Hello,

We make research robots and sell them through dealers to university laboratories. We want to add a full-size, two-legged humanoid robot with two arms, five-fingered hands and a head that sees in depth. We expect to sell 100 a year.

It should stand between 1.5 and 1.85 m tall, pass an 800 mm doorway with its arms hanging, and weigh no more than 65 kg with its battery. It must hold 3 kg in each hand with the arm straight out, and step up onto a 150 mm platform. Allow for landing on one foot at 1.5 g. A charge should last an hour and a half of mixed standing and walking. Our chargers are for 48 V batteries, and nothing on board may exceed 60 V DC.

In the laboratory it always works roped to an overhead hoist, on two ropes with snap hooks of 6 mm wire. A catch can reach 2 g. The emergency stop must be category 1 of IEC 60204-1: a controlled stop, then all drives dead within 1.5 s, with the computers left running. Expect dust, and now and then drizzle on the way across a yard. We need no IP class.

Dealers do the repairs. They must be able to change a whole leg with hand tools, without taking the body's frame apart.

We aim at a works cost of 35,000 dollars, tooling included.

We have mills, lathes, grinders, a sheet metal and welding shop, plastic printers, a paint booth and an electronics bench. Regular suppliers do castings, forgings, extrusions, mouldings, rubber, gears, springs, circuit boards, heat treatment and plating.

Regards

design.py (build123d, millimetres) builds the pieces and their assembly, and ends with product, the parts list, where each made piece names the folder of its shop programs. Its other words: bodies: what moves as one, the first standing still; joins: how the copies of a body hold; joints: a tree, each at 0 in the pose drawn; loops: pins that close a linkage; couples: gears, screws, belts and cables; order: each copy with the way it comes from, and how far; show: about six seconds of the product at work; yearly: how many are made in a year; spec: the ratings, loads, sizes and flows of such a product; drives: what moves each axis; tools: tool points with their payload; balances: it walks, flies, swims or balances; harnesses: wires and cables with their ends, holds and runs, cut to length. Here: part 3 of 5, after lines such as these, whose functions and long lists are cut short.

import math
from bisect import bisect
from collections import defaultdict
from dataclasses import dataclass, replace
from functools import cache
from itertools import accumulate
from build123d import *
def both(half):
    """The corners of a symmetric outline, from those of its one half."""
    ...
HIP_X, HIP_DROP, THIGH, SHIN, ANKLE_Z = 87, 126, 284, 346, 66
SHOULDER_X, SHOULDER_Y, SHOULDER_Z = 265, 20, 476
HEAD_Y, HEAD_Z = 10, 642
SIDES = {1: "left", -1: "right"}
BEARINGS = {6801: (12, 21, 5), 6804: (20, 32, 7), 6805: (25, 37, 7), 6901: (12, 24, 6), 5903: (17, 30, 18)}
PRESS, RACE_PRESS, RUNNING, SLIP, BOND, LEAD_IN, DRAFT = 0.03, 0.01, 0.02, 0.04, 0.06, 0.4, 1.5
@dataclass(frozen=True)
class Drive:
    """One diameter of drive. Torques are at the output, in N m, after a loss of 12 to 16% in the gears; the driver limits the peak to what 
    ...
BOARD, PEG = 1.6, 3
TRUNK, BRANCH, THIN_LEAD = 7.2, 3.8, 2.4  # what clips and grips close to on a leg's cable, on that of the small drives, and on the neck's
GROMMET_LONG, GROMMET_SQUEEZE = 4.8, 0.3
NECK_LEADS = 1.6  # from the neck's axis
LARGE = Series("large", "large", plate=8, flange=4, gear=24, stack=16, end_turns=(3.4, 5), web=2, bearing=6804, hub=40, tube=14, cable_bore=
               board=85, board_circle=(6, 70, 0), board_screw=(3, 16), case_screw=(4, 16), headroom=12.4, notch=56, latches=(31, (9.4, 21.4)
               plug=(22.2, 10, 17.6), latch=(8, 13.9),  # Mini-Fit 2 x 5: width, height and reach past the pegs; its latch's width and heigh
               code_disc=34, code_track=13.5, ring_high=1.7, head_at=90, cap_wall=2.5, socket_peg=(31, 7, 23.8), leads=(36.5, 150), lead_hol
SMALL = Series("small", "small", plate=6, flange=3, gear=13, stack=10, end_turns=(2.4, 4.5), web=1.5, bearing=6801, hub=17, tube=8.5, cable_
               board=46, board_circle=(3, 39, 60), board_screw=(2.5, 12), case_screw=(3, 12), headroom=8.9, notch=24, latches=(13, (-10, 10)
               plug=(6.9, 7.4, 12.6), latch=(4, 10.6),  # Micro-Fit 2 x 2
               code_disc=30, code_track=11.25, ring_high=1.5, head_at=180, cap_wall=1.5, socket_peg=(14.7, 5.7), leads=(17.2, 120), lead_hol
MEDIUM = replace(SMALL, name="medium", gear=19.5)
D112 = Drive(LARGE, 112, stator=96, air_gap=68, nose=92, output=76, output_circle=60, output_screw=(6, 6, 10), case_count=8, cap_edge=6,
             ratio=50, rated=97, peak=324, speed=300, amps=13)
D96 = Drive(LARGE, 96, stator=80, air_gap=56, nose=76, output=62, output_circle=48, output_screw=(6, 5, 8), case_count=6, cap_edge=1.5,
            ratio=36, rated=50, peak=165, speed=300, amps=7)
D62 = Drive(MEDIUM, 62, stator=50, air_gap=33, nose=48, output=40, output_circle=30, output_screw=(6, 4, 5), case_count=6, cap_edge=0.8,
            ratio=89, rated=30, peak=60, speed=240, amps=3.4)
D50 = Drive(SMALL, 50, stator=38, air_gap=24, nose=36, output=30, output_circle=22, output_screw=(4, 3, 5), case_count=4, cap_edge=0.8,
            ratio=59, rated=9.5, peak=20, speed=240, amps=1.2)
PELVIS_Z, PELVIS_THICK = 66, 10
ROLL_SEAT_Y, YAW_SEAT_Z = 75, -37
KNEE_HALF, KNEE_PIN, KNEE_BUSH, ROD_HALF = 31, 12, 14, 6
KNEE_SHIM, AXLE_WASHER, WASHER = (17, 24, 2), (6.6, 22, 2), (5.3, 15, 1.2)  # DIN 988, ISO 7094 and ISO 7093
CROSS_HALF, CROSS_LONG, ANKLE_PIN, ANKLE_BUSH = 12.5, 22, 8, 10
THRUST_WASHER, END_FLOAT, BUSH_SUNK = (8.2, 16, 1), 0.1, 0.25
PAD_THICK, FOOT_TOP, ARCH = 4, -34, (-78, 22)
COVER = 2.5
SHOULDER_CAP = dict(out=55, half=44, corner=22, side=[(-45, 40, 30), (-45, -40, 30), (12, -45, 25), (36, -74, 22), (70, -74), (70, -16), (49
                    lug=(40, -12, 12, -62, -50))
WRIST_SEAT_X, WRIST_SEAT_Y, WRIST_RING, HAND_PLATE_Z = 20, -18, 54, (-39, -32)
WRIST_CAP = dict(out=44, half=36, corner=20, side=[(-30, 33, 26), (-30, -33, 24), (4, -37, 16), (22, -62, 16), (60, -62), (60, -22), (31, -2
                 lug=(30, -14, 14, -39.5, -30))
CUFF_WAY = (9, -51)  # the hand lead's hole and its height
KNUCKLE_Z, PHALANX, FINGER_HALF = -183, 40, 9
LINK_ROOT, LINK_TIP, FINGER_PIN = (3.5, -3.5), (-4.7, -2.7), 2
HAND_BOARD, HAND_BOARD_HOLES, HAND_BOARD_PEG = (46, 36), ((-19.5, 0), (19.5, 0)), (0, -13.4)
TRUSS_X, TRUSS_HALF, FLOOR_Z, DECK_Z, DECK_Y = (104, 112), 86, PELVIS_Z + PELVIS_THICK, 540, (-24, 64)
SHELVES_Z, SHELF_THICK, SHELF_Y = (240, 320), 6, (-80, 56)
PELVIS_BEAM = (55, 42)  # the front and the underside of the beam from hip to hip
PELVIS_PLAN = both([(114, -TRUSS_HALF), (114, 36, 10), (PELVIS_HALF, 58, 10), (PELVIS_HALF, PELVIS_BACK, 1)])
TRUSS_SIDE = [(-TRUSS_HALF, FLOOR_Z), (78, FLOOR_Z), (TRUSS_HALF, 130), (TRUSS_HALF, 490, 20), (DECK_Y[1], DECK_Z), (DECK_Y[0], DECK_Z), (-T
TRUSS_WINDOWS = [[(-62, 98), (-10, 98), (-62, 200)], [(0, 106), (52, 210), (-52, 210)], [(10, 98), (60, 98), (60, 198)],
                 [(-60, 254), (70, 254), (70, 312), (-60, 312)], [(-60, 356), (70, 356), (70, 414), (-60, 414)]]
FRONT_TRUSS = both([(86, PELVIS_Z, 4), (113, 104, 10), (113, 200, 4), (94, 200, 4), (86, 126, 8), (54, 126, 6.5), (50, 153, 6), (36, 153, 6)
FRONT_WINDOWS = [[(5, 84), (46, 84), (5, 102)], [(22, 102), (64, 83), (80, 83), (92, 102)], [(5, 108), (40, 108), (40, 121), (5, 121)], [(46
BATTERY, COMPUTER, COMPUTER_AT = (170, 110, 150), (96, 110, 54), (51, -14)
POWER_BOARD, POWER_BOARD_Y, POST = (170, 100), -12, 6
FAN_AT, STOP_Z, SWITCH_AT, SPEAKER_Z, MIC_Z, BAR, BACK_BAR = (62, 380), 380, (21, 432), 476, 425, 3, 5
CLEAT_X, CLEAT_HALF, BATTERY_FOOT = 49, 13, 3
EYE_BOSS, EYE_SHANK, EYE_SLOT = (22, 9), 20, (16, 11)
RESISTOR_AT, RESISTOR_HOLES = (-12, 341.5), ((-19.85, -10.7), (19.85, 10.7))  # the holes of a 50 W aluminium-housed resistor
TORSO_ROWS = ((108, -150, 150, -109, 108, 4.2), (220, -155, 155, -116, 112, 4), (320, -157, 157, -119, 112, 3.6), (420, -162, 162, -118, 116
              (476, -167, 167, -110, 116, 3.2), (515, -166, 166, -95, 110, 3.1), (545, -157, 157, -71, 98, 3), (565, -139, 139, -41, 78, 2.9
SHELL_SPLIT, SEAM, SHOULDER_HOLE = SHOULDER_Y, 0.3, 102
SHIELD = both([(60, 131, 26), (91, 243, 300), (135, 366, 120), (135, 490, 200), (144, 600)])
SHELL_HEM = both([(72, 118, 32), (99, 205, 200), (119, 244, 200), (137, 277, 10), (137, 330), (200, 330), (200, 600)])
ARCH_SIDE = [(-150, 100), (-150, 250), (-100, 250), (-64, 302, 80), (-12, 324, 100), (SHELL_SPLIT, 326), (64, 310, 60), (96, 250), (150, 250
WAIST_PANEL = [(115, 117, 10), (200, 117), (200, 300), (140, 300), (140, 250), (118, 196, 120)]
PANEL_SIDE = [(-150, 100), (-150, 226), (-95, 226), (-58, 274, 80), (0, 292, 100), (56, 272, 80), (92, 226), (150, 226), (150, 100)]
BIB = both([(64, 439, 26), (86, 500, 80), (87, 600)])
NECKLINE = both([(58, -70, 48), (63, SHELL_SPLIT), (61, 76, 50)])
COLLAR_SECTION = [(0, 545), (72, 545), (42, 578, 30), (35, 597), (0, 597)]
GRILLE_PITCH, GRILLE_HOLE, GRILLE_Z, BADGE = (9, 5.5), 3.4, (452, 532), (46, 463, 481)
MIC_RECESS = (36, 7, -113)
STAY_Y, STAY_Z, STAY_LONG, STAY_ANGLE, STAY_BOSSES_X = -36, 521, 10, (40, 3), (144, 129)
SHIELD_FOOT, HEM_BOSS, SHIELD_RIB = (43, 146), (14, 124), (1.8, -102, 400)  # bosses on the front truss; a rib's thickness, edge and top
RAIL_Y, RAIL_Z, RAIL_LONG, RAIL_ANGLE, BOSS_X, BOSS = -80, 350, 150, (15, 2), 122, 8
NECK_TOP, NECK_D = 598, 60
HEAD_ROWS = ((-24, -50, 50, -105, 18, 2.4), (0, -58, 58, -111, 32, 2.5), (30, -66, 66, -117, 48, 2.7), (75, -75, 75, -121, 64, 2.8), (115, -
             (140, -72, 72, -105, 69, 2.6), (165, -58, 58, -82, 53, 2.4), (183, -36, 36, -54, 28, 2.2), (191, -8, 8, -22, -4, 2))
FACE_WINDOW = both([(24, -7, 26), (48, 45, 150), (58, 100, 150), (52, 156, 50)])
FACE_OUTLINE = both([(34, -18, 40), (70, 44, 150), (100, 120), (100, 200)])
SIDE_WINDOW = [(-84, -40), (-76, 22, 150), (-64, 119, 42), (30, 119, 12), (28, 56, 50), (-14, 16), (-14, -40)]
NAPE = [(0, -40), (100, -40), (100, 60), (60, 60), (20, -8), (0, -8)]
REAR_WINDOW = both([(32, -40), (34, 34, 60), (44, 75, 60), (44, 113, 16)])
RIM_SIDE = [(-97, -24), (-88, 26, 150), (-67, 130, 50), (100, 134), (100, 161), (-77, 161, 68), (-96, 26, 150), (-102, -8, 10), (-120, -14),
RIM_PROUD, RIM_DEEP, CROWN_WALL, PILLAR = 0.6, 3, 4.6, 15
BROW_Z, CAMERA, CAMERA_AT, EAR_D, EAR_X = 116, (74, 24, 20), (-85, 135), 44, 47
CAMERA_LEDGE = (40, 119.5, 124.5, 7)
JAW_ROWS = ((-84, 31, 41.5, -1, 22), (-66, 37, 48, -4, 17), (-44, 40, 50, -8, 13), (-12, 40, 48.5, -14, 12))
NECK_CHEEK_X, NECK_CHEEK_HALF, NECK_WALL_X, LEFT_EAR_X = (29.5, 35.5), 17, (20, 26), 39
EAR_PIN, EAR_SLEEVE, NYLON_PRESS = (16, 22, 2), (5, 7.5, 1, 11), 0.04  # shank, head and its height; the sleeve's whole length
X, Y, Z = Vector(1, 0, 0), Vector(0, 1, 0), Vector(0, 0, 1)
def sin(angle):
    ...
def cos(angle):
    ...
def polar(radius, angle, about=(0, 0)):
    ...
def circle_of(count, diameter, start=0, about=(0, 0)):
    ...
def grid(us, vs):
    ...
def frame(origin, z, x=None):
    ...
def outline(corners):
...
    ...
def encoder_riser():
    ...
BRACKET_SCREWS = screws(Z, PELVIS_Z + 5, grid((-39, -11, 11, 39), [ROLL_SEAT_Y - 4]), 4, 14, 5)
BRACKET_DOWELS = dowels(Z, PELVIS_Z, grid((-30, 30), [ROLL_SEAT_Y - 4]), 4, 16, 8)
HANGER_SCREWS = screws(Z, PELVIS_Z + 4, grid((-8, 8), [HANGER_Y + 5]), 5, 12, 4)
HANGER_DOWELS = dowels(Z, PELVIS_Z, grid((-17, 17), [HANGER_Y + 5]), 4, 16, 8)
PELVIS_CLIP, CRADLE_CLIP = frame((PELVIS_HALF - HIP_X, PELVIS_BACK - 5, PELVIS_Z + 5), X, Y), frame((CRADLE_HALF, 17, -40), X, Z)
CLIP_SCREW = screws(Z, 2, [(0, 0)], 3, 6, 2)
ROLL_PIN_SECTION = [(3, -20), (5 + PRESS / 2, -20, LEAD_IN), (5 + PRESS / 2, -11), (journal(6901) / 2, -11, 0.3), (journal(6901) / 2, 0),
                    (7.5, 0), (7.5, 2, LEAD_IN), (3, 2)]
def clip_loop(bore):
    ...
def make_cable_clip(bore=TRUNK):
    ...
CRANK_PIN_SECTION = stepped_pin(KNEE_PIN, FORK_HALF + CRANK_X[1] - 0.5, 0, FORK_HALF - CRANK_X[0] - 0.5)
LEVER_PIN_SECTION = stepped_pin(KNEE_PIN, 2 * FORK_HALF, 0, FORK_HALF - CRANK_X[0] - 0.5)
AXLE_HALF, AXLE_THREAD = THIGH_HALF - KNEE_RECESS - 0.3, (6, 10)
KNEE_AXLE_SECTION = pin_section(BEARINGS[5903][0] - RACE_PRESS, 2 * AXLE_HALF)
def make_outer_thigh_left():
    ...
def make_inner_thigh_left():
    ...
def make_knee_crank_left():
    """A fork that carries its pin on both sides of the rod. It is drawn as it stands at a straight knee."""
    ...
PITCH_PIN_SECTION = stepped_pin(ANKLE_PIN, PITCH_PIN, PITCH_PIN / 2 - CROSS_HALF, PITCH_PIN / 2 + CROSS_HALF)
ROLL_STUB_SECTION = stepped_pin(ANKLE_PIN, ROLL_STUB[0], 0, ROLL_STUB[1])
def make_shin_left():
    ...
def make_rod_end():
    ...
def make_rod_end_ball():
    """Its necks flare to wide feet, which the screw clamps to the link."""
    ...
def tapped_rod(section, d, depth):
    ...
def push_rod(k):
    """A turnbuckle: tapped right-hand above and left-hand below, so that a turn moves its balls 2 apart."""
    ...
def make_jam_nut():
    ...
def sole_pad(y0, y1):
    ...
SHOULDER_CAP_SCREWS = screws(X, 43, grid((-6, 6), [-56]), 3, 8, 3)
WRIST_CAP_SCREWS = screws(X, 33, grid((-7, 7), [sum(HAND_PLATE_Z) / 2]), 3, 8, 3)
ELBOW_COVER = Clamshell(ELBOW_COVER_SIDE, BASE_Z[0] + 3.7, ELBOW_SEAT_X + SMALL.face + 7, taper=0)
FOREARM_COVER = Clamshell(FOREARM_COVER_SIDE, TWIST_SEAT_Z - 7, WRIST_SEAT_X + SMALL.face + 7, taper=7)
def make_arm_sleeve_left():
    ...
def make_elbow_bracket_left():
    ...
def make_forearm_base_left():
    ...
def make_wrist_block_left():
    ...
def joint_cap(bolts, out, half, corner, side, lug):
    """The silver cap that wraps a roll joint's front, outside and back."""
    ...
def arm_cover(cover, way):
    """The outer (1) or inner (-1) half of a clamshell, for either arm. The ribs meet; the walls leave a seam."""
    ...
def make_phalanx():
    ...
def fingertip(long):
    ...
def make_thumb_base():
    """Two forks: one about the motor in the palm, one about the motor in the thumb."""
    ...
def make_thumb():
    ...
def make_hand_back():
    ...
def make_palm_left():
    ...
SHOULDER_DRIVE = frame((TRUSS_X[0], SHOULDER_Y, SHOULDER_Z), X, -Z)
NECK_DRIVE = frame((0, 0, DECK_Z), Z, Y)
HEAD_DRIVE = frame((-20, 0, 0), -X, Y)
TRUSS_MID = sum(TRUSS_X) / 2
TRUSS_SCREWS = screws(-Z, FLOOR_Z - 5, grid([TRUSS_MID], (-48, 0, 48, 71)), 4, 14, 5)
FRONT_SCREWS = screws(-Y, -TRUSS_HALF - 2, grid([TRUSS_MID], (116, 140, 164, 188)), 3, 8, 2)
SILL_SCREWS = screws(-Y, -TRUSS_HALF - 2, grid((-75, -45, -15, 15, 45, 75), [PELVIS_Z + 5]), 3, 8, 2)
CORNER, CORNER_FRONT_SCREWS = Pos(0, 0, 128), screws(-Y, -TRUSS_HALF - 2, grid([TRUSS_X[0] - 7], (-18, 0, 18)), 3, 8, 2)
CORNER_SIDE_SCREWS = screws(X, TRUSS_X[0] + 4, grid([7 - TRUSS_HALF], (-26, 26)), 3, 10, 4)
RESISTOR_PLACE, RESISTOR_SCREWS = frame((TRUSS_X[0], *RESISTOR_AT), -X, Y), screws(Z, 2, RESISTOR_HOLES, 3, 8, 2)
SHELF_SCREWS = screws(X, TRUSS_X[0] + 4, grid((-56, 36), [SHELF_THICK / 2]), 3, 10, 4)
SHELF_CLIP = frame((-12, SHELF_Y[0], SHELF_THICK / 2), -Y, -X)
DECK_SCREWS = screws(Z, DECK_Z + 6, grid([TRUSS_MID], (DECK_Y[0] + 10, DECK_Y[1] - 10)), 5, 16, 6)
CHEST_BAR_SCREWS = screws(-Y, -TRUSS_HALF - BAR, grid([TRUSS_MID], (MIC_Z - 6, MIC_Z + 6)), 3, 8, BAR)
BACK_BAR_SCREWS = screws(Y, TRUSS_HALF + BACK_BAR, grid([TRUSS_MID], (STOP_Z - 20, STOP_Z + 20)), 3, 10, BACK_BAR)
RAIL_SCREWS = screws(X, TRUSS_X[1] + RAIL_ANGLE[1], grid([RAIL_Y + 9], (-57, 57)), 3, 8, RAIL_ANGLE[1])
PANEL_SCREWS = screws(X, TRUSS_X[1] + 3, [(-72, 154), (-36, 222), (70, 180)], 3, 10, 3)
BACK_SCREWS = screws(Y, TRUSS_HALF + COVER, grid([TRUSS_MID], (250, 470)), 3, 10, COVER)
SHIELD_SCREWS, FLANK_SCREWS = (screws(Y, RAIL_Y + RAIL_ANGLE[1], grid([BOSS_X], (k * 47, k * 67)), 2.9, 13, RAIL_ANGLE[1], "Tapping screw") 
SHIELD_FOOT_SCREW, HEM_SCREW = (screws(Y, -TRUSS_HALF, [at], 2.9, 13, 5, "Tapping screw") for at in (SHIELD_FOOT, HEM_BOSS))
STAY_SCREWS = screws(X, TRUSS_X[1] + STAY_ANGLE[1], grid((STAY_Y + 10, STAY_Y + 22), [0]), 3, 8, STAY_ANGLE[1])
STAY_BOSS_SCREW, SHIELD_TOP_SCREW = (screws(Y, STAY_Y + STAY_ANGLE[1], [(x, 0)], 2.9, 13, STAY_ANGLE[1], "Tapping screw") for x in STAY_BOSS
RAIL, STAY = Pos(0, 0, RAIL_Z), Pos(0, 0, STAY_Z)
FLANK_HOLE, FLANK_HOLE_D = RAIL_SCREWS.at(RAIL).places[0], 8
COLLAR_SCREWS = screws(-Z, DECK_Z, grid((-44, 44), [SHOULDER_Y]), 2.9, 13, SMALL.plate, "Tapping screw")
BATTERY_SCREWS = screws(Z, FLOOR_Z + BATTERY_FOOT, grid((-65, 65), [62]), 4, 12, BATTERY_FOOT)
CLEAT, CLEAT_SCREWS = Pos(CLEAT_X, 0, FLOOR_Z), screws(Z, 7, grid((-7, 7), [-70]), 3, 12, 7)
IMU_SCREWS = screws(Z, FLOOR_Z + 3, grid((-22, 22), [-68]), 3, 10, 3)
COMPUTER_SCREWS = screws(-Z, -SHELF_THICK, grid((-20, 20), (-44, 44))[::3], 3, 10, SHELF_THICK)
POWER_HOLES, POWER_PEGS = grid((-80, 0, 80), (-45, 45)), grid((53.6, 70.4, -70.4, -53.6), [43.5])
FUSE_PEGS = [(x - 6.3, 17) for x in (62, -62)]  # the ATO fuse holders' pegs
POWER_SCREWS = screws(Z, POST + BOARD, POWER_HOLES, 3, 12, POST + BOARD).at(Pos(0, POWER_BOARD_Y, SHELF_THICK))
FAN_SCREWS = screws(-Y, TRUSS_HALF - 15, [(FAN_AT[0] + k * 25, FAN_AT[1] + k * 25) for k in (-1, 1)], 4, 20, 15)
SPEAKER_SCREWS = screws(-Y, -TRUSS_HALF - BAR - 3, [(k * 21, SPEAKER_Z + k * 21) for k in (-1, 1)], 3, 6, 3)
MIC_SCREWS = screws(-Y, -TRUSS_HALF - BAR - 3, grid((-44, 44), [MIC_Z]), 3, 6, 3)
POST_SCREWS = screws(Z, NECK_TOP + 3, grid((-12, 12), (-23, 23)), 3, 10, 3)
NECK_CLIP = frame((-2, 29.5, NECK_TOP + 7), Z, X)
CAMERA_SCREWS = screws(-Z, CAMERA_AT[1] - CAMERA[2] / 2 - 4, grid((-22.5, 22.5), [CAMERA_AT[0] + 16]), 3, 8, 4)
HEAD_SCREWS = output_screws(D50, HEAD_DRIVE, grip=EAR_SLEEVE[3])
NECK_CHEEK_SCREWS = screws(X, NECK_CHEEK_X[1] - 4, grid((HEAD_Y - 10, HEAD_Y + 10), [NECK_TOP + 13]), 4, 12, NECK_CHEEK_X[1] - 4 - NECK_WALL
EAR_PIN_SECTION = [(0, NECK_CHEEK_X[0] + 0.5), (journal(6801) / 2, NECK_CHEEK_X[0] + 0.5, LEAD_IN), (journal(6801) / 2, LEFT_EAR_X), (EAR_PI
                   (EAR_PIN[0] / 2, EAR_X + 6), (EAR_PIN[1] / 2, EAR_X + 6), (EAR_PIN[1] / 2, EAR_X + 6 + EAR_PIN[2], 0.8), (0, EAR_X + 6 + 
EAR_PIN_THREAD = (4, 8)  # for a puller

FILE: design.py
POST_SECTION = [(6, DECK_Z + SMALL.face, LEAD_IN), (NECK_D / 2, DECK_Z + SMALL.face, 1), (NECK_D / 2, NECK_TOP, LEAD_IN), (22, NECK_TOP, LEAD_IN),
                (22, DECK_Z + SMALL.face + 3), (6, DECK_Z + SMALL.face + 3)]


def paired(bolts):
    """Screws on the left, with their mirror images on the right."""
    return replace(bolts, places=bolts.places + tuple(Link("", Location(), -1).place(place) for place in bolts.places))


def windows(axis, a, b, outlines, radius, sides=(1,)):
    for corners in outlines:
        for side in sides:
            pocket(axis, a, b, outline([(side * u, v, radius) for u, v in corners]))


def make_pelvis_plate():
    with BuildPart() as part:
        pad("z", PELVIS_Z, FLOOR_Z, outline(PELVIS_PLAN))
        pad("z", PELVIS_BEAM[1], PELVIS_Z, box(-TRUSS_X[1], TRUSS_X[1], PELVIS_BEAM[0], ROLL_SEAT_Y - LARGE.plate - 0.5))
        windows("z", PELVIS_Z, FLOOR_Z, [[(6, -48), (70, -48), (6, 30)], [(80, -42), (80, 44), (10, 44)]], 6.5, (1, -1))
        for side in SIDES:
            BRACKET_SCREWS.at(Pos(side * HIP_X, 0, 0)).clear(sunk=5)
            HANGER_SCREWS.at(Pos(side * HIP_X, 0, 0)).clear(sunk=6)
            for pins in (BRACKET_DOWELS, HANGER_DOWELS):
                pins.at(Pos(side * HIP_X, 0, 0)).ream(slip=True)
        paired(CLIP_SCREW.at(Pos(HIP_X, 0, 0) * PELVIS_CLIP)).tap()
        paired(TRUSS_SCREWS).clear(sunk=5)
        SILL_SCREWS.tap()
        BATTERY_SCREWS.tap()
        paired(CLEAT_SCREWS.at(CLEAT)).tap(through=PELVIS_THICK)
        IMU_SCREWS.tap(through=PELVIS_THICK)
    return part.part


def make_front_truss():
    with BuildPart() as part:
        pad("y", -TRUSS_HALF - 5, -TRUSS_HALF, outline(FRONT_TRUSS))
        windows("y", -TRUSS_HALF - 5, -TRUSS_HALF, FRONT_WINDOWS, 3.2, (1, -1))
        paired(FRONT_SCREWS).clear(sunk=3)
        paired(CORNER_FRONT_SCREWS.at(CORNER)).clear(sunk=3)
        SILL_SCREWS.clear(sunk=3)
        paired(SHIELD_FOOT_SCREW).clear()
        paired(HEM_SCREW).clear()
    return part.part


@cache
def make_side_truss_left():
    with BuildPart() as part:
        pad("x", *TRUSS_X, outline(TRUSS_SIDE))
        windows("x", *TRUSS_X, TRUSS_WINDOWS, 6.5)
        case_seat(D96, SHOULDER_DRIVE)
        for z in SHELVES_Z:
            SHELF_SCREWS.at(Pos(0, 0, z)).clear(sunk=4)
        for bolts in (TRUSS_SCREWS, FRONT_SCREWS, DECK_SCREWS, CHEST_BAR_SCREWS, BACK_BAR_SCREWS, BACK_SCREWS):
            bolts.tap()
        for bolts in (RAIL_SCREWS.at(RAIL), STAY_SCREWS.at(STAY), PANEL_SCREWS, RESISTOR_SCREWS.at(RESISTOR_PLACE)):
            bolts.tap(through=LARGE.plate)
        CORNER_SIDE_SCREWS.at(CORNER).clear(sunk=4)
    return part.part


def make_shelf():
    with BuildPart() as part:
        pad("z", 0, SHELF_THICK, box(-TRUSS_X[0], TRUSS_X[0], *SHELF_Y))
        windows("z", 0, SHELF_THICK, [[(10, -46), (90, -46), (90, 20), (10, 20)]], 8, (1, -1))
        paired(SHELF_SCREWS).tap()
        CLIP_SCREW.at(SHELF_CLIP).tap()
        POWER_SCREWS.tap(through=SHELF_THICK)
        for side in SIDES:
            COMPUTER_SCREWS.at(Pos(side * COMPUTER_AT[0], COMPUTER_AT[1], SHELF_THICK)).clear()
    return part.part


def make_deck():
    with BuildPart() as part:
        pad("z", DECK_Z, DECK_Z + 12, box(-120, 120, *DECK_Y, 6))
        pocket("z", DECK_Z + SMALL.plate, DECK_Z + 12, box(-96, 96, -100, 100))
        case_seat(D50, Pos(0, SHOULDER_Y, 0) * NECK_DRIVE)
        paired(DECK_SCREWS).clear(sunk=6)
        eyes = grid((-TRUSS_MID, TRUSS_MID), [SHOULDER_Y])
        pad("z", DECK_Z + 12, DECK_Z + 12 + EYE_BOSS[1], discs(EYE_BOSS[0], *eyes))  # lifts the eyes' openings clear of the shell
        pocket("z", DECK_Z, DECK_Z + 12 + EYE_BOSS[1], discs(12, *eyes))
        COLLAR_SCREWS.clear()
    return part.part


def make_lifting_eye():
    with BuildPart() as part:
        turned([(0, -EYE_SHANK), (6, -EYE_SHANK, 1), (6, 0), (11, 0), (8, 6), (0, 6)])
        with Locations(Pos(0, 0, 16) * Rot(90, 0, 0)):
            Torus(11, 3)
    return part.part


def make_corner_bar():
    with BuildPart() as part:
        pad("z", -32, 32, box(TRUSS_X[0] - 14, TRUSS_X[0], -TRUSS_HALF, 12 - TRUSS_HALF))
        CORNER_FRONT_SCREWS.tap(through=12)
        CORNER_SIDE_SCREWS.tap()
    return part.part


def make_brake_resistor():
    with BuildPart() as part:
        pad("x", -25, 25, outline(both([(7.5, 0), (7.5, 15, 4)])))
        pad("x", -33, 33, discs(3, (0, 8)))
        for x, y in RESISTOR_HOLES:
            pad("z", 0, 2, Pos(x, y) * box(-5, 5, -4, 4, 1))
        RESISTOR_SCREWS.clear()
    return part.part


def make_chest_bar():
    with BuildPart() as part:
        pad("y", -TRUSS_HALF - BAR, -TRUSS_HALF, outline(both([(114, MIC_Z - 13, 3), (114, MIC_Z + 13, 3), (30, MIC_Z + 13, 6), (30, SPEAKER_Z + 28, 4)])))
        pocket("y", -100, 0, discs(42, (0, SPEAKER_Z)) + box(-9, 9, MIC_Z - 5, MIC_Z + 5, 2))
        paired(CHEST_BAR_SCREWS).clear()
        SPEAKER_SCREWS.tap(through=BAR)
        MIC_SCREWS.tap(through=BAR)
    return part.part


def make_back_bar():
    with BuildPart() as part:
        pad("y", TRUSS_HALF, TRUSS_HALF + BACK_BAR, outline(both([(111.8, STOP_Z - 34, 4), (111.8, STOP_Z + 34, 4), (40, STOP_Z + 34, 4), (40, SWITCH_AT[1] + 18, 8)])))
        pocket("y", 0, 100, discs(57, *grid((-FAN_AT[0], FAN_AT[0]), FAN_AT[1:])))
        pocket("y", 0, 100, discs(22.3, (0, STOP_Z), *both([SWITCH_AT])))  # 22 mm panel holes, IEC 60947-5-1
        paired(BACK_BAR_SCREWS).clear()
        paired(FAN_SCREWS).tap(through=BACK_BAR)
    return part.part


def angle_bar(size, y, long, *sets):
    (leg, wall), x = size, TRUSS_X[1]
    with BuildPart() as part:
        pad("z", -long / 2, long / 2, box(x, x + leg, y, y + leg) - box(x + wall, x + leg, y + wall, y + leg))
        for bolts in sets:
            bolts.clear()
    return part.part


def make_cover_rail():
    return angle_bar(RAIL_ANGLE, RAIL_Y, RAIL_LONG, RAIL_SCREWS, SHIELD_SCREWS, FLANK_SCREWS)


def make_flank_stay():
    return angle_bar(STAY_ANGLE, STAY_Y, STAY_LONG, STAY_SCREWS, STAY_BOSS_SCREW, SHIELD_TOP_SCREW)


def make_battery():
    x, y = BATTERY[0] / 2, BATTERY[1] / 2
    with BuildPart() as part:
        pad("z", FLOOR_Z, FLOOR_Z + BATTERY[2], box(-x, x, -y, y, 8))
        for side in SIDES:
            pad("z", FLOOR_Z, FLOOR_Z + BATTERY_FOOT, Pos(side * CLEAT_X, 0) * box(-CLEAT_HALF, CLEAT_HALF, -y - 7, 0, 2) + Pos(side * 65, 0) * box(-10, 10, 0, y + 13, 4))
        BATTERY_SCREWS.clear()
    return part.part


def make_battery_cleat():  # the battery slides in from behind, with its front feet under these
    y, gap = -BATTERY[1] / 2, BATTERY_FOOT + 0.3
    with BuildPart() as part:
        pad("z", 0, 7, box(-CLEAT_HALF, CLEAT_HALF, y - 21, y - 1, 2))
        pocket("z", 0, gap, box(-20, 20, y - 7.5, y))
        CLEAT_SCREWS.clear()
    return part.part


def make_inertial_unit():
    with BuildPart() as part:
        pad("z", FLOOR_Z, FLOOR_Z + 14, box(-16, 16, -80, -58, 2))
        pad("z", FLOOR_Z, FLOOR_Z + 3, box(-27, 27, -76, -60, 2))
        IMU_SCREWS.clear()
    return part.part


def computer():
    x, y, z = COMPUTER[0] / 2, COMPUTER[1] / 2, COMPUTER[2]
    with BuildPart() as part:
        pad("z", 0, z, box(-x, x, -y, y, 6))
        for k in range(-4, 5):
            pocket("z", z - 12, z, box(10 * k - 3, 10 * k + 3, -y, y))
        COMPUTER_SCREWS.tap()
    return part.part


def make_fan():
    with BuildPart() as part:
        pad("z", 0, 15, box(-30, 30, -30, 30, 4))
        pocket("z", 0, 15, discs(4.5, *grid((-25, 25), (-25, 25))) + (discs(57) - discs(26) - box(-30, 30, -2, 2) - box(-2, 2, -30, 30)))
    return part.part


def make_speaker():
    with BuildPart() as part:
        pad("z", 0, 3, box(-25, 25, -25, 25, 4))
        turned([(0, -20), (12, -20), (12, -10), (20, 0), (0, 0)])
        pocket("z", 0, 3, discs(3.4, *grid((-21, 21), (-21, 21))))
    return part.part


def make_microphone_array():
    y = -TRUSS_HALF - BAR
    with BuildPart() as part:
        pad("y", y - 3, y, box(-49, 49, MIC_Z - 7, MIC_Z + 7, 3))
        pad("y", y - 17, y, box(-38, 38, MIC_Z - 7, MIC_Z + 7, 3))
        MIC_SCREWS.clear()
    return part.part


PANEL_BODY = [(0, -30), (9.5, -30), (9.5, -14), (11, -14), (11, 0), (15, 0)]


def make_stop_button():
    return revolved([*PANEL_BODY, (15, 22), (9, 22), (9, 29), (19, 29), (19, 40, 4), (0, 40)])


def make_main_switch():
    return revolved([*PANEL_BODY, (15, 20, 1), (10, 20), (10, 25, 1), (0, 25)])


def make_charging_socket():
    return revolved([*PANEL_BODY, (15, 22, 1), (9.5, 22), (9.5, 4), (0, 4)])


# ======== Body shell

@cache
def torso(wall=0):
    """The body's skin, or what lies wall inside it. Its top falls away from the parting."""
    top = TORSO_ROWS[-1][0] - wall - 0.2
    with BuildPart() as part:
        add(skin(TORSO_ROWS, wall, 30, SHELL_SPLIT))
        trim("x", -200, 200, Pos(SHELL_SPLIT, top) * outline(both([(0, 0), (160, -160 * sin(DRAFT)), (160, -500)])))
    return part.part


@cache
def shell(outer=0, inner=COVER):
    return torso(outer) - torso(inner)


def within_shell(axis, a, b, sketch):
    """A boss that ends inside the shell's wall."""
    with BuildPart() as part:
        pad(axis, a, b, sketch)
        add(torso(COVER / 2), mode=Mode.INTERSECT)
    return part.part


@cache
def waist_opening():
    """What lies under the shell's hem and in the arches above the hips."""
    with BuildPart() as part:
        pad("y", -145, 145, box(-190, 190, 102, 328) - outline(SHELL_HEM))
        trim("x", -195, 195, outline(ARCH_SIDE))
    return part.part


def side_bosses(bolts):
    add(within_shell("x", TRUSS_X[1], 200, discs(11, *((place.position.Y, place.position.Z) for place in bolts.places))))
    bolts.clear(sunk=80)


def grown(corners, by):
    with BuildSketch(mode=Mode.PRIVATE) as sketch:
        add(outline(corners))
        offset(amount=by)
    return sketch.sketch


def front_view(bolts):
    return [(place.position.X, place.position.Z) for place in bolts.places]


def rail_bosses(bolts, y=RAIL_Y, long=30, cored=0):
    for point in front_view(bolts):
        add(drafted(y - long, y, outline(circle_of(8, BOSS / cos(22.5), 22.5, point))) & torso(COVER / 2))
    replace(bolts, length=bolts.length + cored).tap()


def microphone_recess(wall=0):
    x, z, floor = MIC_RECESS
    return drafted(floor - 10, floor + wall, box(-x - wall, x + wall, MIC_Z - z - wall, MIC_Z + z + wall, z + wall - 1.5))


def screw_wells(wall=0):
    half = 4.3 + wall
    return [drafted(TRUSS_HALF + 30, TRUSS_HALF + COVER - wall, Pos(*point) * box(-half, half, -half, half, half - 1)) for point in front_view(paired(BACK_SCREWS))]


def eye_slots():
    x, y = EYE_SLOT
    return [Pos(side * TRUSS_MID, SHOULDER_Y) * box(-x, x, -y, y, y - 0.5) for side in SIDES]


def make_chest_shield(outer=0):
    with BuildPart() as part:
        add(shell(outer))
        trim("y", -150, SHELL_SPLIT - SEAM, outline(SHIELD))
        pocket("z", 500, 600, outline(NECKLINE) + eye_slots())
        pocket("y", -150, -40, outline(both([(56, GRILLE_Z[0] - 4, 16), (70, GRILLE_Z[1] + 2, 6)])))
        add(microphone_recess(COVER) & torso(COVER / 2))
        add(microphone_recess(), mode=Mode.SUBTRACT)
        pocket("y", -150, -100, discs(4.5, *grid((-27, -9, 9, 27), [MIC_Z + 2])))
        rail_bosses(paired(SHIELD_SCREWS.at(RAIL)))
        rail_bosses(paired(SHIELD_TOP_SCREW.at(STAY)), STAY_Y, 38, cored=6)
        for x, z in front_view(paired(SHIELD_FOOT_SCREW)):
            add(drafted(-122, SHIELD_RIB[1], box(x - SHIELD_RIB[0] / 2, x + SHIELD_RIB[0] / 2, z, SHIELD_RIB[2]), 0.6) & torso(COVER / 2))
        rail_bosses(paired(SHIELD_FOOT_SCREW), -TRUSS_HALF - 5, cored=8)
    return part.part


def make_chest_bib():
    rows = range(int((GRILLE_Z[1] - GRILLE_Z[0]) / GRILLE_PITCH[1]) + 1)
    spots = [((k + row % 2 / 2) * GRILLE_PITCH[0], GRILLE_Z[0] + row * GRILLE_PITCH[1], row) for row in rows for k in range(-8, 8)]
    with BuildPart() as part:
        add(shell(-2.2, -0.1))
        trim("y", -150, SHELL_SPLIT - SEAM, outline(BIB))
        pocket("z", 500, 600, outline(NECKLINE))
        pocket("y", -150, -40, discs(GRILLE_HOLE, *((x, z) for x, z, row in spots if abs(x) < min(46 + 4 * row, 62) and not (abs(x) < BADGE[0] and BADGE[1] < z < BADGE[2]))))
    return part.part


@cache
def make_flank_left(outer=0):
    with BuildPart() as part:
        add(shell(outer))
        trim("y", -150, SHELL_SPLIT - SEAM, box(SEAM, 200, 60, 590))
        add(drafted(SHELL_SPLIT + 1, -125, grown(SHIELD, SEAM + 1.3), 0.6), mode=Mode.SUBTRACT)
        add(waist_opening(), mode=Mode.SUBTRACT)
        pocket("x", 100, 200, discs(SHOULDER_HOLE, (SHOULDER_Y, SHOULDER_Z)))
        rail_bosses(FLANK_SCREWS.at(RAIL))
        rail_bosses(STAY_BOSS_SCREW.at(STAY), STAY_Y)
        rail_bosses(HEM_SCREW, -TRUSS_HALF - 5, cored=7)
        if not outer:
            holes([FLANK_HOLE], FLANK_HOLE_D, 60, 15)  # drilled, over the rail's lower screw
    return part.part


@cache
def make_waist_panel_left():
    with BuildPart() as part:
        add(shell())
        trim("y", -150, 150, outline(WAIST_PANEL))
        trim("x", 0, 200, outline(PANEL_SIDE))
        side_bosses(PANEL_SCREWS)
    return part.part

def make_back_cover(outer=0):
    with BuildPart() as part:
        add(shell(outer))
        trim("y", SHELL_SPLIT + SEAM, 150, box(-200, 200, 60, 590))
        add(waist_opening(), mode=Mode.SUBTRACT)
        pocket("x", -200, 200, discs(SHOULDER_HOLE, (SHOULDER_Y, SHOULDER_Z)))
        pocket("z", 500, 600, outline(NECKLINE) + eye_slots())
        vents = [lever((x - 24, z), 2.5, (x + 24, z), 2.5) for x, z in grid((-FAN_AT[0], FAN_AT[0]), range(FAN_AT[1] - 25, FAN_AT[1] + 26, 10))]
        pocket("y", 50, 150, discs(42, (0, STOP_Z)) + discs(32, *both([SWITCH_AT])) + vents)
        for boss in screw_wells(COVER):
            add(boss & torso(COVER / 2))
        add(screw_wells(), mode=Mode.SUBTRACT)
        paired(BACK_SCREWS).clear()
    return part.part


def make_collar():
    axis = (0, SHOULDER_Y)
    with BuildPart() as part:
        add(torso())
        revolve(Plane.XZ.offset(-SHOULDER_Y) * outline(COLLAR_SECTION), Axis((*axis, 0), Z))
        add(torso(COVER), mode=Mode.SUBTRACT)
        trim("z", 530, 600, grown(NECKLINE, -SEAM))
        pocket("z", 530, 600, discs(NECK_D + 3, axis))
        add(within_shell("z", DECK_Z + SMALL.plate, 600, discs(9, *((place.position.X, place.position.Y) for place in COLLAR_SCREWS.places))))
        COLLAR_SCREWS.tap()
    return part.part


# ======== Neck and head

def make_neck_post():
    with BuildPart() as part:
        turned(POST_SECTION)
        output_screws(D50, NECK_DRIVE).clear()
        POST_SCREWS.tap()
    return part.part


def make_neck_bracket():
    centre = (HEAD_Y, HEAD_Z)
    with BuildPart() as part:
        pad("z", NECK_TOP, NECK_TOP + 7, outline([(-26, -30), (26, -30, 5), (26, 34, 5), (-26, 34)]))
        pad("z", NECK_TOP - 2, NECK_TOP, discs(44 - SLIP))
        pad("x", -26, -20, discs(WRIST_RING, centre) + outline([(-30, NECK_TOP + 7), (34, NECK_TOP + 7), polar(WRIST_RING / 2, -2, centre), polar(WRIST_RING / 2, 158, centre)]))
        pad("x", *NECK_WALL_X, box(-22, 28, NECK_TOP + 7, NECK_TOP + 18))
        pocket("z", NECK_TOP - 2, NECK_TOP + 7, box(-7, 7, -7, 18, 6.5))  # cable way
        case_seat(D50, Pos(0, HEAD_Y, HEAD_Z) * HEAD_DRIVE)
        POST_SCREWS.clear(sunk=4)
        CLIP_SCREW.at(NECK_CLIP).tap(through=7)
        NECK_CHEEK_SCREWS.tap(through=NECK_WALL_X[1] - NECK_WALL_X[0])
    return part.part


def make_neck_cheek():
    """Carries the bearing of the left ear."""
    r, foot = NECK_CHEEK_HALF, NECK_TOP + 7
    with BuildPart() as part:
        pad("x", *NECK_CHEEK_X, Pos(HEAD_Y, 0) * outline(both([(r, foot), (r, HEAD_Z + r, r - 1)])))
        pad("x", NECK_WALL_X[1], NECK_CHEEK_X[0], box(HEAD_Y - r, HEAD_Y + r, foot, foot + 11))
        seat((NECK_CHEEK_X[1], HEAD_Y, HEAD_Z), X, *race_seat(6801))
        pocket("x", *NECK_CHEEK_X, discs(BEARINGS[6801][1] - 2, (HEAD_Y, HEAD_Z)))
        NECK_CHEEK_SCREWS.clear(sunk=4)
    return part.part


def make_ear_pin():
    with BuildPart() as part:
        turned(EAR_PIN_SECTION)
        screws(Z, EAR_PIN_SECTION[-1][1], [(0, 0)], *EAR_PIN_THREAD, 0).tap()
    return part.part


def make_ear_sleeve():  # takes its screw's preload past the nylon, and drives the head as a dowel does
    d, flange, high, long = EAR_SLEEVE
    return revolved(pin_section(d, long - high, flange, high, bore=3.2))


def make_head():
    (wide, deep, high), (y, z) = CAMERA, CAMERA_AT
    with BuildPart() as room:
        add(skin(HEAD_ROWS[:6], PILLAR))
        trim("z", -40, BROW_Z - 1, discs(400))
    with BuildPart() as crown:
        add(skin(HEAD_ROWS, CROWN_WALL))
        trim("z", BROW_Z + 6, 200, box(-100, 100, y + deep, 100))
    with BuildPart() as recess:
        pad("x", -100, 100, grown(RIM_SIDE, SEAM))
        add(skin(HEAD_ROWS, RIM_DEEP + 0.1), mode=Mode.SUBTRACT)
    with BuildPart() as jaw:
        loft([Plane.XZ.offset(-at) * box(*sides, 4) for at, *sides in JAW_ROWS])
    with BuildPart() as part:
        add(skin(HEAD_ROWS))
        add([recess.part, crown.part], mode=Mode.SUBTRACT)
        add(room.part, mode=Mode.SUBTRACT)
        trim("y", -150, 150, outline(FACE_OUTLINE))
        pocket("x", -100, 100, outline(SIDE_WINDOW) + outline(NAPE) + box(-20, 10, -40, -8))
        pocket("y", -150, y - 1, outline(FACE_WINDOW))
        pocket("y", y - 2, -50, grown(FACE_WINDOW, -2) & box(-56, 56, -60, BROW_Z + 1, 30))
        pocket("y", -20, 100, outline(REAR_WINDOW))
        pocket("x", 0, LEFT_EAR_X, discs(EAR_D + 10))
        for side, inner in ((1, LEFT_EAR_X), (-1, 27)):
            add(frame((0, 0, 0), X * side) * revolved([(0, inner), (EAR_D / 2, inner), (EAR_D / 2, EAR_X + 2, 1.5), (12, EAR_X + 7), (0, EAR_X + 7)]))
        add([jaw.part, other_hand(jaw.part)])
        pad("y", y - CAMERA_LEDGE[3], y, box(-CAMERA_LEDGE[0], *CAMERA_LEDGE[:3], 2))
        holes([frame((0, 0, 0), X)], EAR_PIN[0] - NYLON_PRESS, EAR_X + 6, LEFT_EAR_X)
        holes([frame((0, 0, 0), X)], EAR_PIN[1] + 1, EAR_X + 9, EAR_X + 6)
        holes([HEAD_DRIVE], SMALL.spigot + 0.2, SMALL.face + 3, SMALL.face)
        holes(HEAD_SCREWS.places, EAR_SLEEVE[0] - NYLON_PRESS, 0, -HEAD_SCREWS.grip)
        holes(HEAD_SCREWS.places, EAR_SLEEVE[1] + 0.5, 40, -EAR_SLEEVE[2])
        pocket("y", y - 5, y + deep + 1, box(-wide / 2 - 0.3, wide / 2 + 0.3, z - high / 2, z + high / 2 + 0.4, 6))
        pocket("z", BROW_Z - 5, BROW_Z + 8, discs(16, (30, 36), (-30, 36)))  # cable way and powder outlets
        CAMERA_SCREWS.clear(sunk=8)
    return part.part


@cache
def make_head_rim_left():
    with BuildPart() as part:
        add(skin(HEAD_ROWS, -RIM_PROUD) - skin(HEAD_ROWS, RIM_DEEP))
        trim("x", SEAM / 2, 100, outline(RIM_SIDE))
        trim("y", -150, 150, outline(FACE_OUTLINE))
        pocket("y", -150, -90, outline(FACE_WINDOW))
    return part.part


def make_depth_camera():
    (wide, deep, high), (y, z) = CAMERA, CAMERA_AT
    with BuildPart() as part:
        pad("y", y, y + deep, box(-wide / 2, wide / 2, z - high / 2, z + high / 2, 6))
        pocket("y", y, y + 1, discs(11, (-29, z), (29, z)) + discs(6, (-12, z), (6, z)))
        CAMERA_SCREWS.tap()
    return part.part


def flat_board(size, cutouts):
    with BuildPart() as part:
        pad("z", 0, BOARD, box(-size[0] / 2, size[0] / 2, -size[1] / 2, size[1] / 2, 3))
        pocket("z", 0, BOARD, cutouts)
    return part.part


# ======== The pieces of each family

def make_drive_housing_112():
    return housing(D112)


def make_drive_cap_112():
    return drive_cap(D112)


def make_stator_112():
    return stator(D112)


def make_rotor_112():
    return rotor(D112)


def make_reducer_case_112():
    return reducer_case(D112)


def make_reducer_input_112():
    return reducer_input(D112)


def make_reducer_output_112():
    return reducer_output(D112)


def make_drive_housing_96():
    return housing(D96)


def make_drive_cap_96():
    return drive_cap(D96)


def make_stator_96():
    return stator(D96)


def make_rotor_96():
    return rotor(D96)


def make_reducer_case_96():
    return reducer_case(D96)


def make_reducer_input_96():
    return reducer_input(D96)


def make_reducer_output_96():
    return reducer_output(D96)


def make_drive_housing_62():
    return housing(D62)


def make_drive_cap_62():
    return drive_cap(D62)


def make_stator_62():
    return stator(D62)


def make_rotor_62():
    return rotor(D62)


def make_reducer_case_62():
    return reducer_case(D62)


def make_reducer_input_62():
    return reducer_input(D62)


def make_reducer_output_62():
    return reducer_output(D62)


def make_drive_housing_50():
    return housing(D50)


def make_drive_cap_50():
    return drive_cap(D50)


def make_stator_50():
    return stator(D50)


def make_rotor_50():
    return rotor(D50)


def make_reducer_case_50():
    return reducer_case(D50)


def make_reducer_input_50():
    return reducer_input(D50)


def make_reducer_output_50():
    return reducer_output(D50)


def make_grommet():  # grips the neck's two leads side by side
    with BuildPart() as part:
        add(grommet(1.6, SMALL.spigot))
        pocket("z", -GROMMET_LONG, 1, discs(2, *grid((-NECK_LEADS, NECK_LEADS), [0])))
    return part.part


def make_cuff_grommet():
    return grommet(BRANCH, CUFF_WAY[0], 6)


def make_cable_grip():
    return grommet(BRANCH, LARGE.spigot)


def make_small_cable_grip():
    return grommet(BRANCH, SMALL.spigot)


def make_rotor_shaft_large():
    return revolved(shaft_section(LARGE))


def make_centre_tube_large():
    return revolved(tube_section(LARGE))


def make_motor_encoder_ring_large():
    return code_disc(LARGE)


def make_output_encoder_ring_large():
    return output_ring(LARGE)


def make_driver_board_large():
    return driver_board(D112)


def make_rotor_shaft_small():
    return revolved(shaft_section(SMALL))


def make_centre_tube_small():
    return revolved(tube_section(SMALL))


def make_rotor_shaft_medium():
    return revolved(shaft_section(MEDIUM))


def make_centre_tube_medium():
    return revolved(tube_section(MEDIUM))


def make_motor_encoder_ring_small():
    return code_disc(SMALL)


def make_output_encoder_ring_small():
    return output_ring(SMALL)


def make_driver_board_small():
    return driver_board(D50)


def make_encoder_riser_large():
    return encoder_riser()


def make_encoder_riser_small():
    return encoder_riser()


def make_socket_boot_large():
    return socket_boot(LARGE)


def make_socket_boot_small():
    return socket_boot(SMALL)


def make_blanking_plug_large():
    return blanking_plug(LARGE.spigot)


def make_blanking_plug_small():
    return blanking_plug(SMALL.spigot)


def make_terminator():  # what stands out of the socket
    wide, high, reach = SMALL.plug
    with BuildPart() as part:
        pad("x", reach - 7.9, reach + 3, box(-(wide + GROMMET_SQUEEZE) / 2, (wide + GROMMET_SQUEEZE) / 2, -high - GROMMET_SQUEEZE / 2, 0, 0.5))
    return part.part


def make_outer_thigh_right():
    return other_hand(make_outer_thigh_left())


def make_inner_thigh_right():
    return other_hand(make_inner_thigh_left())


def make_shin_right():
    return other_hand(make_shin_left())


def make_roll_pin():
    return revolved(ROLL_PIN_SECTION)


def make_lever_pin():
    return revolved(LEVER_PIN_SECTION)


def make_crank_pin():
    return revolved(CRANK_PIN_SECTION)


def make_knee_crank_right():
    return other_hand(make_knee_crank_left())


def make_knee_axle():
    return tapped_rod(KNEE_AXLE_SECTION, *AXLE_THREAD)


def make_knee_shim():
    return ring(KNEE_SHIM[0] + 0.1, KNEE_SHIM[1], 0, KNEE_SHIM[2])


def make_axle_washer():
    return ring(*AXLE_WASHER[:2], 0, AXLE_WASHER[2])


def make_ankle_pitch_pin():
    return revolved(PITCH_PIN_SECTION)


def make_ankle_roll_pin():
    return revolved(ROLL_STUB_SECTION)


def make_washer():
    return ring(*WASHER[:2], 0, WASHER[2])


def make_long_push_rod():
    return push_rod(0)


def make_short_push_rod():
    return push_rod(1)


def make_toe_pad():
    return sole_pad(-200, ARCH[0])


def make_heel_pad():
    return sole_pad(ARCH[1], 100)


def make_knee_bush():
    return ring(KNEE_PIN + RUNNING, KNEE_BUSH + PRESS, 0, 2 * ROD_HALF)


def make_ankle_bush():
    return ring(ANKLE_PIN + RUNNING, ANKLE_BUSH + PRESS, 0, 8)


def make_thrust_washer():
    return ring(*THRUST_WASHER[:2], 0, THRUST_WASHER[2])


def make_left_hand_rod_end():
    return make_rod_end()


def make_left_hand_rod_end_ball():
    return make_rod_end_ball()


def make_left_hand_jam_nut():
    return make_jam_nut()


def make_medium_cable_clip():
    return make_cable_clip(BRANCH)


def make_small_cable_clip():
    return make_cable_clip(THIN_LEAD)


def make_arm_sleeve_right():
    return other_hand(make_arm_sleeve_left())


def make_elbow_bracket_right():
    return other_hand(make_elbow_bracket_left())


def make_forearm_base_right():
    return other_hand(make_forearm_base_left())


def make_wrist_block_right():
    return other_hand(make_wrist_block_left())


def make_shoulder_cap():
    return joint_cap(SHOULDER_CAP_SCREWS, **SHOULDER_CAP)


def make_wrist_cap():
    return joint_cap(WRIST_CAP_SCREWS, **WRIST_CAP)


def make_outer_elbow_cover():
    return arm_cover(ELBOW_COVER, 1)


def make_inner_elbow_cover():
    return arm_cover(ELBOW_COVER, -1)


def make_outer_forearm_cover():
    return arm_cover(FOREARM_COVER, 1)


def make_inner_forearm_cover():
    return arm_cover(FOREARM_COVER, -1)


def make_dark_phalanx():
    return make_phalanx()


def make_dark_thumb_base():
    return make_thumb_base()


def make_dark_thumb():
    return make_thumb()


def make_dark_hand_back():
    return make_hand_back()


def make_palm_right():
    return other_hand(make_palm_left())


def make_fingertip():
    return fingertip(50)


def make_dark_fingertip():
    return make_fingertip()


def make_long_fingertip():
    return fingertip(58)


def make_dark_long_fingertip():
    return make_long_fingertip()


def make_short_fingertip():
    return fingertip(38)


def make_dark_short_fingertip():
    return make_short_fingertip()


def make_finger_pin():
    return dowel(FINGER_PIN, 2 * FINGER_HALF)


def make_knuckle_pin():
    return dowel(FINGER_PIN, 2 * FINGER_HALF)


def make_tip_pin():
    return dowel(FINGER_PIN, 10)


def make_link_pin():
    return dowel(FINGER_PIN, 3)


def make_dowel_4x16():
    return dowel(4, 16)


def make_dowel_6x20():
    return dowel(6, 20)


def make_dowel_8x24():
    return dowel(8, 24)


def make_side_truss_right():
    return other_hand(make_side_truss_left())


def make_flank_right():
    return other_hand(make_flank_left())


def make_waist_panel_right():
    return other_hand(make_waist_panel_left())


def make_head_rim_right():
    return other_hand(make_head_rim_left())


def make_power_board():
    return flat_board(POWER_BOARD, discs(3.2, *POWER_HOLES) + discs(PEG, *POWER_PEGS) + discs(2.4, *FUSE_PEGS))


def make_hand_board():
    return flat_board(HAND_BOARD, discs(2.4, *HAND_BOARD_HOLES) + discs(PEG, HAND_BOARD_PEG))


def make_motion_computer():
    return computer()


def make_vision_computer():
    return computer()


def make_panel_nut():
    return ring(22, 29, 0, 6)


def make_spacer():
    return ring(3.2, 6, 0, POST)


def make_bearing_6801_inner():
    return inner_ring(6801)


def make_bearing_6801_outer():
    return outer_ring(6801)


def make_bearing_6804_inner():
    return inner_ring(6804)


def make_bearing_6804_outer():
    return outer_ring(6804)


def make_bearing_6805_inner():
    return inner_ring(6805)


def make_bearing_6805_outer():
    return outer_ring(6805)


def make_bearing_6901_inner():
    return inner_ring(6901)


def make_bearing_6901_outer():
    return outer_ring(6901)


def make_bearing_5903_inner():
    return inner_ring(5903)


def make_bearing_5903_outer():
    return outer_ring(5903)


def make_screw_m2_5x12():
    return cap_screw(2.5, 12)


def make_screw_m3x10():
    return cap_screw(3, 10)


def make_screw_m3x12():
    return cap_screw(3, 12)


def make_screw_m3x16():
    return cap_screw(3, 16)


def make_screw_m3x6():
    return cap_screw(3, 6)


def make_screw_m3x8():
    return cap_screw(3, 8)


def make_screw_m4x10():
    return cap_screw(4, 10)


def make_screw_m4x12():
    return cap_screw(4, 12)


def make_screw_m4x14():
    return cap_screw(4, 14)


def make_screw_m4x16():
    return cap_screw(4, 16)


def make_screw_m4x20():
    return cap_screw(4, 20)


def make_screw_m4x8():
    return cap_screw(4, 8)


def make_screw_m5x12():
    return cap_screw(5, 12)


def make_screw_m5x16():
    return cap_screw(5, 16)


def make_screw_m5x8():
    return cap_screw(5, 8)


def make_screw_m6x16():
    return cap_screw(6, 16)


def make_screw_m6x20():
    return cap_screw(6, 20)


def make_screw_m6x25():
    return cap_screw(6, 25)


def make_button_screw_m2_5x4():
    return button_screw(2.5, 4)


def make_button_screw_m6x12():
    return button_screw(6, 12)


def make_tapping_screw_2_2x6_5():
    return tapping_screw(2.2, 6.5)


def make_tapping_screw_2_9x13():
    return tapping_screw(2.9, 13)


def make_tapping_screw_2_9x9_5():
    return tapping_screw(2.9, 9.5)


# ======== Putting it together

PLACES, BODIES = defaultdict(list), {"torso": []}
JOINS, JOINTS, LOOPS, COUPLES, DRIVES, UNITS, TOOLS, HARNESSES = [], [], [], [], [], [], [], []
DRAWN_AT = {}


def listed(vector):
    return [round(c, 12) + 0.0 for c in vector]


@dataclass
class Link:
    """A body and its frame. On the right side (-1) all that is given for the left is mirrored."""
    body: str
    frame: Location
    side: int = 1

    def point(self, *at):
        return listed((self.frame * Pos(self.side * at[0], at[1], at[2])).position)

    def way(self, way):
        return listed(Vector(self.point(*way)) - self.frame.position)

    def place(self, local, symmetric="x"):
        """Where a piece lies that is symmetric in its own x, y or z."""
        if self.side < 0:
            plane, flip = Plane(local), lambda v: Vector(-v.X, v.Y, v.Z)
            local = frame(flip(plane.origin), flip(plane.z_dir) * (-1 if symmetric == "z" else 1), flip(plane.x_dir) * (1 if symmetric in ("y", "z") else -1))
        return self.frame * local

    def put(self, piece, local=Location(), symmetric="x"):
        piece = piece if symmetric else f"{piece} {SIDES[self.side]}"
        PLACES[piece].append(self.place(local, symmetric))
        BODIES.setdefault(self.body, []).append(copy := f"{piece}-{len(PLACES[piece])}")
        return copy

    def named(self, name):
        return name if name.startswith(("neck", "head", "left", "right")) else f"{SIDES[self.side]} {name}"

    def hinge(self, name, body, at, axis, limits=None, pose=0, kind="hinge"):
        """The next link. limits and pose count from the straight limb."""
        axis = Vector(axis.X, self.side * axis.Y, self.side * axis.Z)
        child = Link(self.named(body), self.frame * Pos(self.side * at[0], at[1], at[2]) * Location((0, 0, 0), tuple(axis), pose), self.side)
        JOINTS.append({"name": self.named(name), "type": kind, "on": self.body, "moves": child.body, "at": self.point(*at), "axis": Link("", self.frame).way(axis)})
        DRAWN_AT[self.named(name)] = pose
        if limits:
            JOINTS[-1]["range"] = [limit - pose for limit in limits]
        return child


class Bench:
    """The steps in which one group is built."""

    def __init__(self, name):
        self.name, self.steps = name, []

    def step(self, link, copies, way=None, travel=30):
        self.steps.append({"put": copies})
        if isinstance(way, list):
            self.steps[-1]["path"] = [link.way(move) for move in way]
        elif way is not None:
            self.steps[-1].update({"from": link.way(way), "travel": travel})

    def fit(self, link, piece, way=None, travel=30, at=Location(), symmetric="x", **joins):
        copy = link.put(piece, at, symmetric)
        self.step(link, [copy], way, travel)
        JOINS.extend([copy, other, how] for how, other in joins.items())
        return copy

    def screw(self, link, *sets, deep=10, beside=None):
        for group in sets:
            size = f"{'' if group.kind == 'Tapping screw' else 'M'}{group.d:g}x{group.length:g}"
            copies = [link.put(f"{group.kind} {size}", place) for place in group.places]
            way, travel = Plane(group.places[0]).z_dir, group.length + deep
            self.step(link, copies, way if beside is None else [way * travel, beside], travel)
        return copies[-1]

    def dowel(self, link, held, *sets):
        for group in sets:
            copies = [link.put(f"Dowel {group.d}x{group.length}", place * Pos(0, 0, group.proud - group.length)) for place in group.places]
            self.step(link, copies, Plane(group.places[0]).z_dir)
            JOINS.extend([copy, held, "press"] for copy in copies)

    def clip(self, link, place, bore):
        """Screws a P-clip on, and gives the hold that it is to a cable."""
        copy = self.fit(link, {TRUNK: "Cable clip", BRANCH: "Medium cable clip", THIN_LEAD: "Small cable clip"}[bore], Plane(place).z_dir, 12, place, "y")
        self.screw(link, CLIP_SCREW.at(place))
        loop = Plane(place * Pos(*clip_loop(bore)))
        return {"by": copy, "at": link.point(*loop.origin), "along": link.way(loop.y_dir)}

    def grip(self, link, piece, place, held):
        """Presses a split grommet in, and gives the hold that it is to a cable."""
        way = Plane(place).z_dir
        return {"by": self.fit(link, piece, way, at=place, press=held), "at": link.point(*(place.position - way * 2)), "along": link.way(way)}

    def blank(self, link, drive, place, thickness, held):
        """Shuts a drive's hollow shaft, in the pilot bore of the link that it turns."""
        self.fit(link, f"Blanking plug {drive.series.electrics}", Plane(place).z_dir, 8, place * Pos(0, 0, drive.series.face + thickness), press=held)

    def bearing(self, number, at, way, housing, shaft):
        """housing and shaft: the link of each ring, and the copy that it is pressed to, if any."""
        rings = [link.put(f"Bearing {number} {which}", at) for (link, _), which in ((housing, "outer"), (shaft, "inner"))]
        self.step(housing[0], rings, way, 60)
        JOINS.extend([copy, other, "press"] for copy, (_, other) in zip(rings, (housing, shaft)) if other)

    def take(self, link, group, way=None, travel=100):
        self.steps.append({"group": group.name, "steps": group.steps})
        self.step(link, [f"@{group.name}"], way, travel)


@dataclass
class Unit:
    """A drive as fitted."""
    joint: str
    link: Link
    drive: Drive
    stator: str
    board: str
    cap: str
    boot: str
    grip: dict
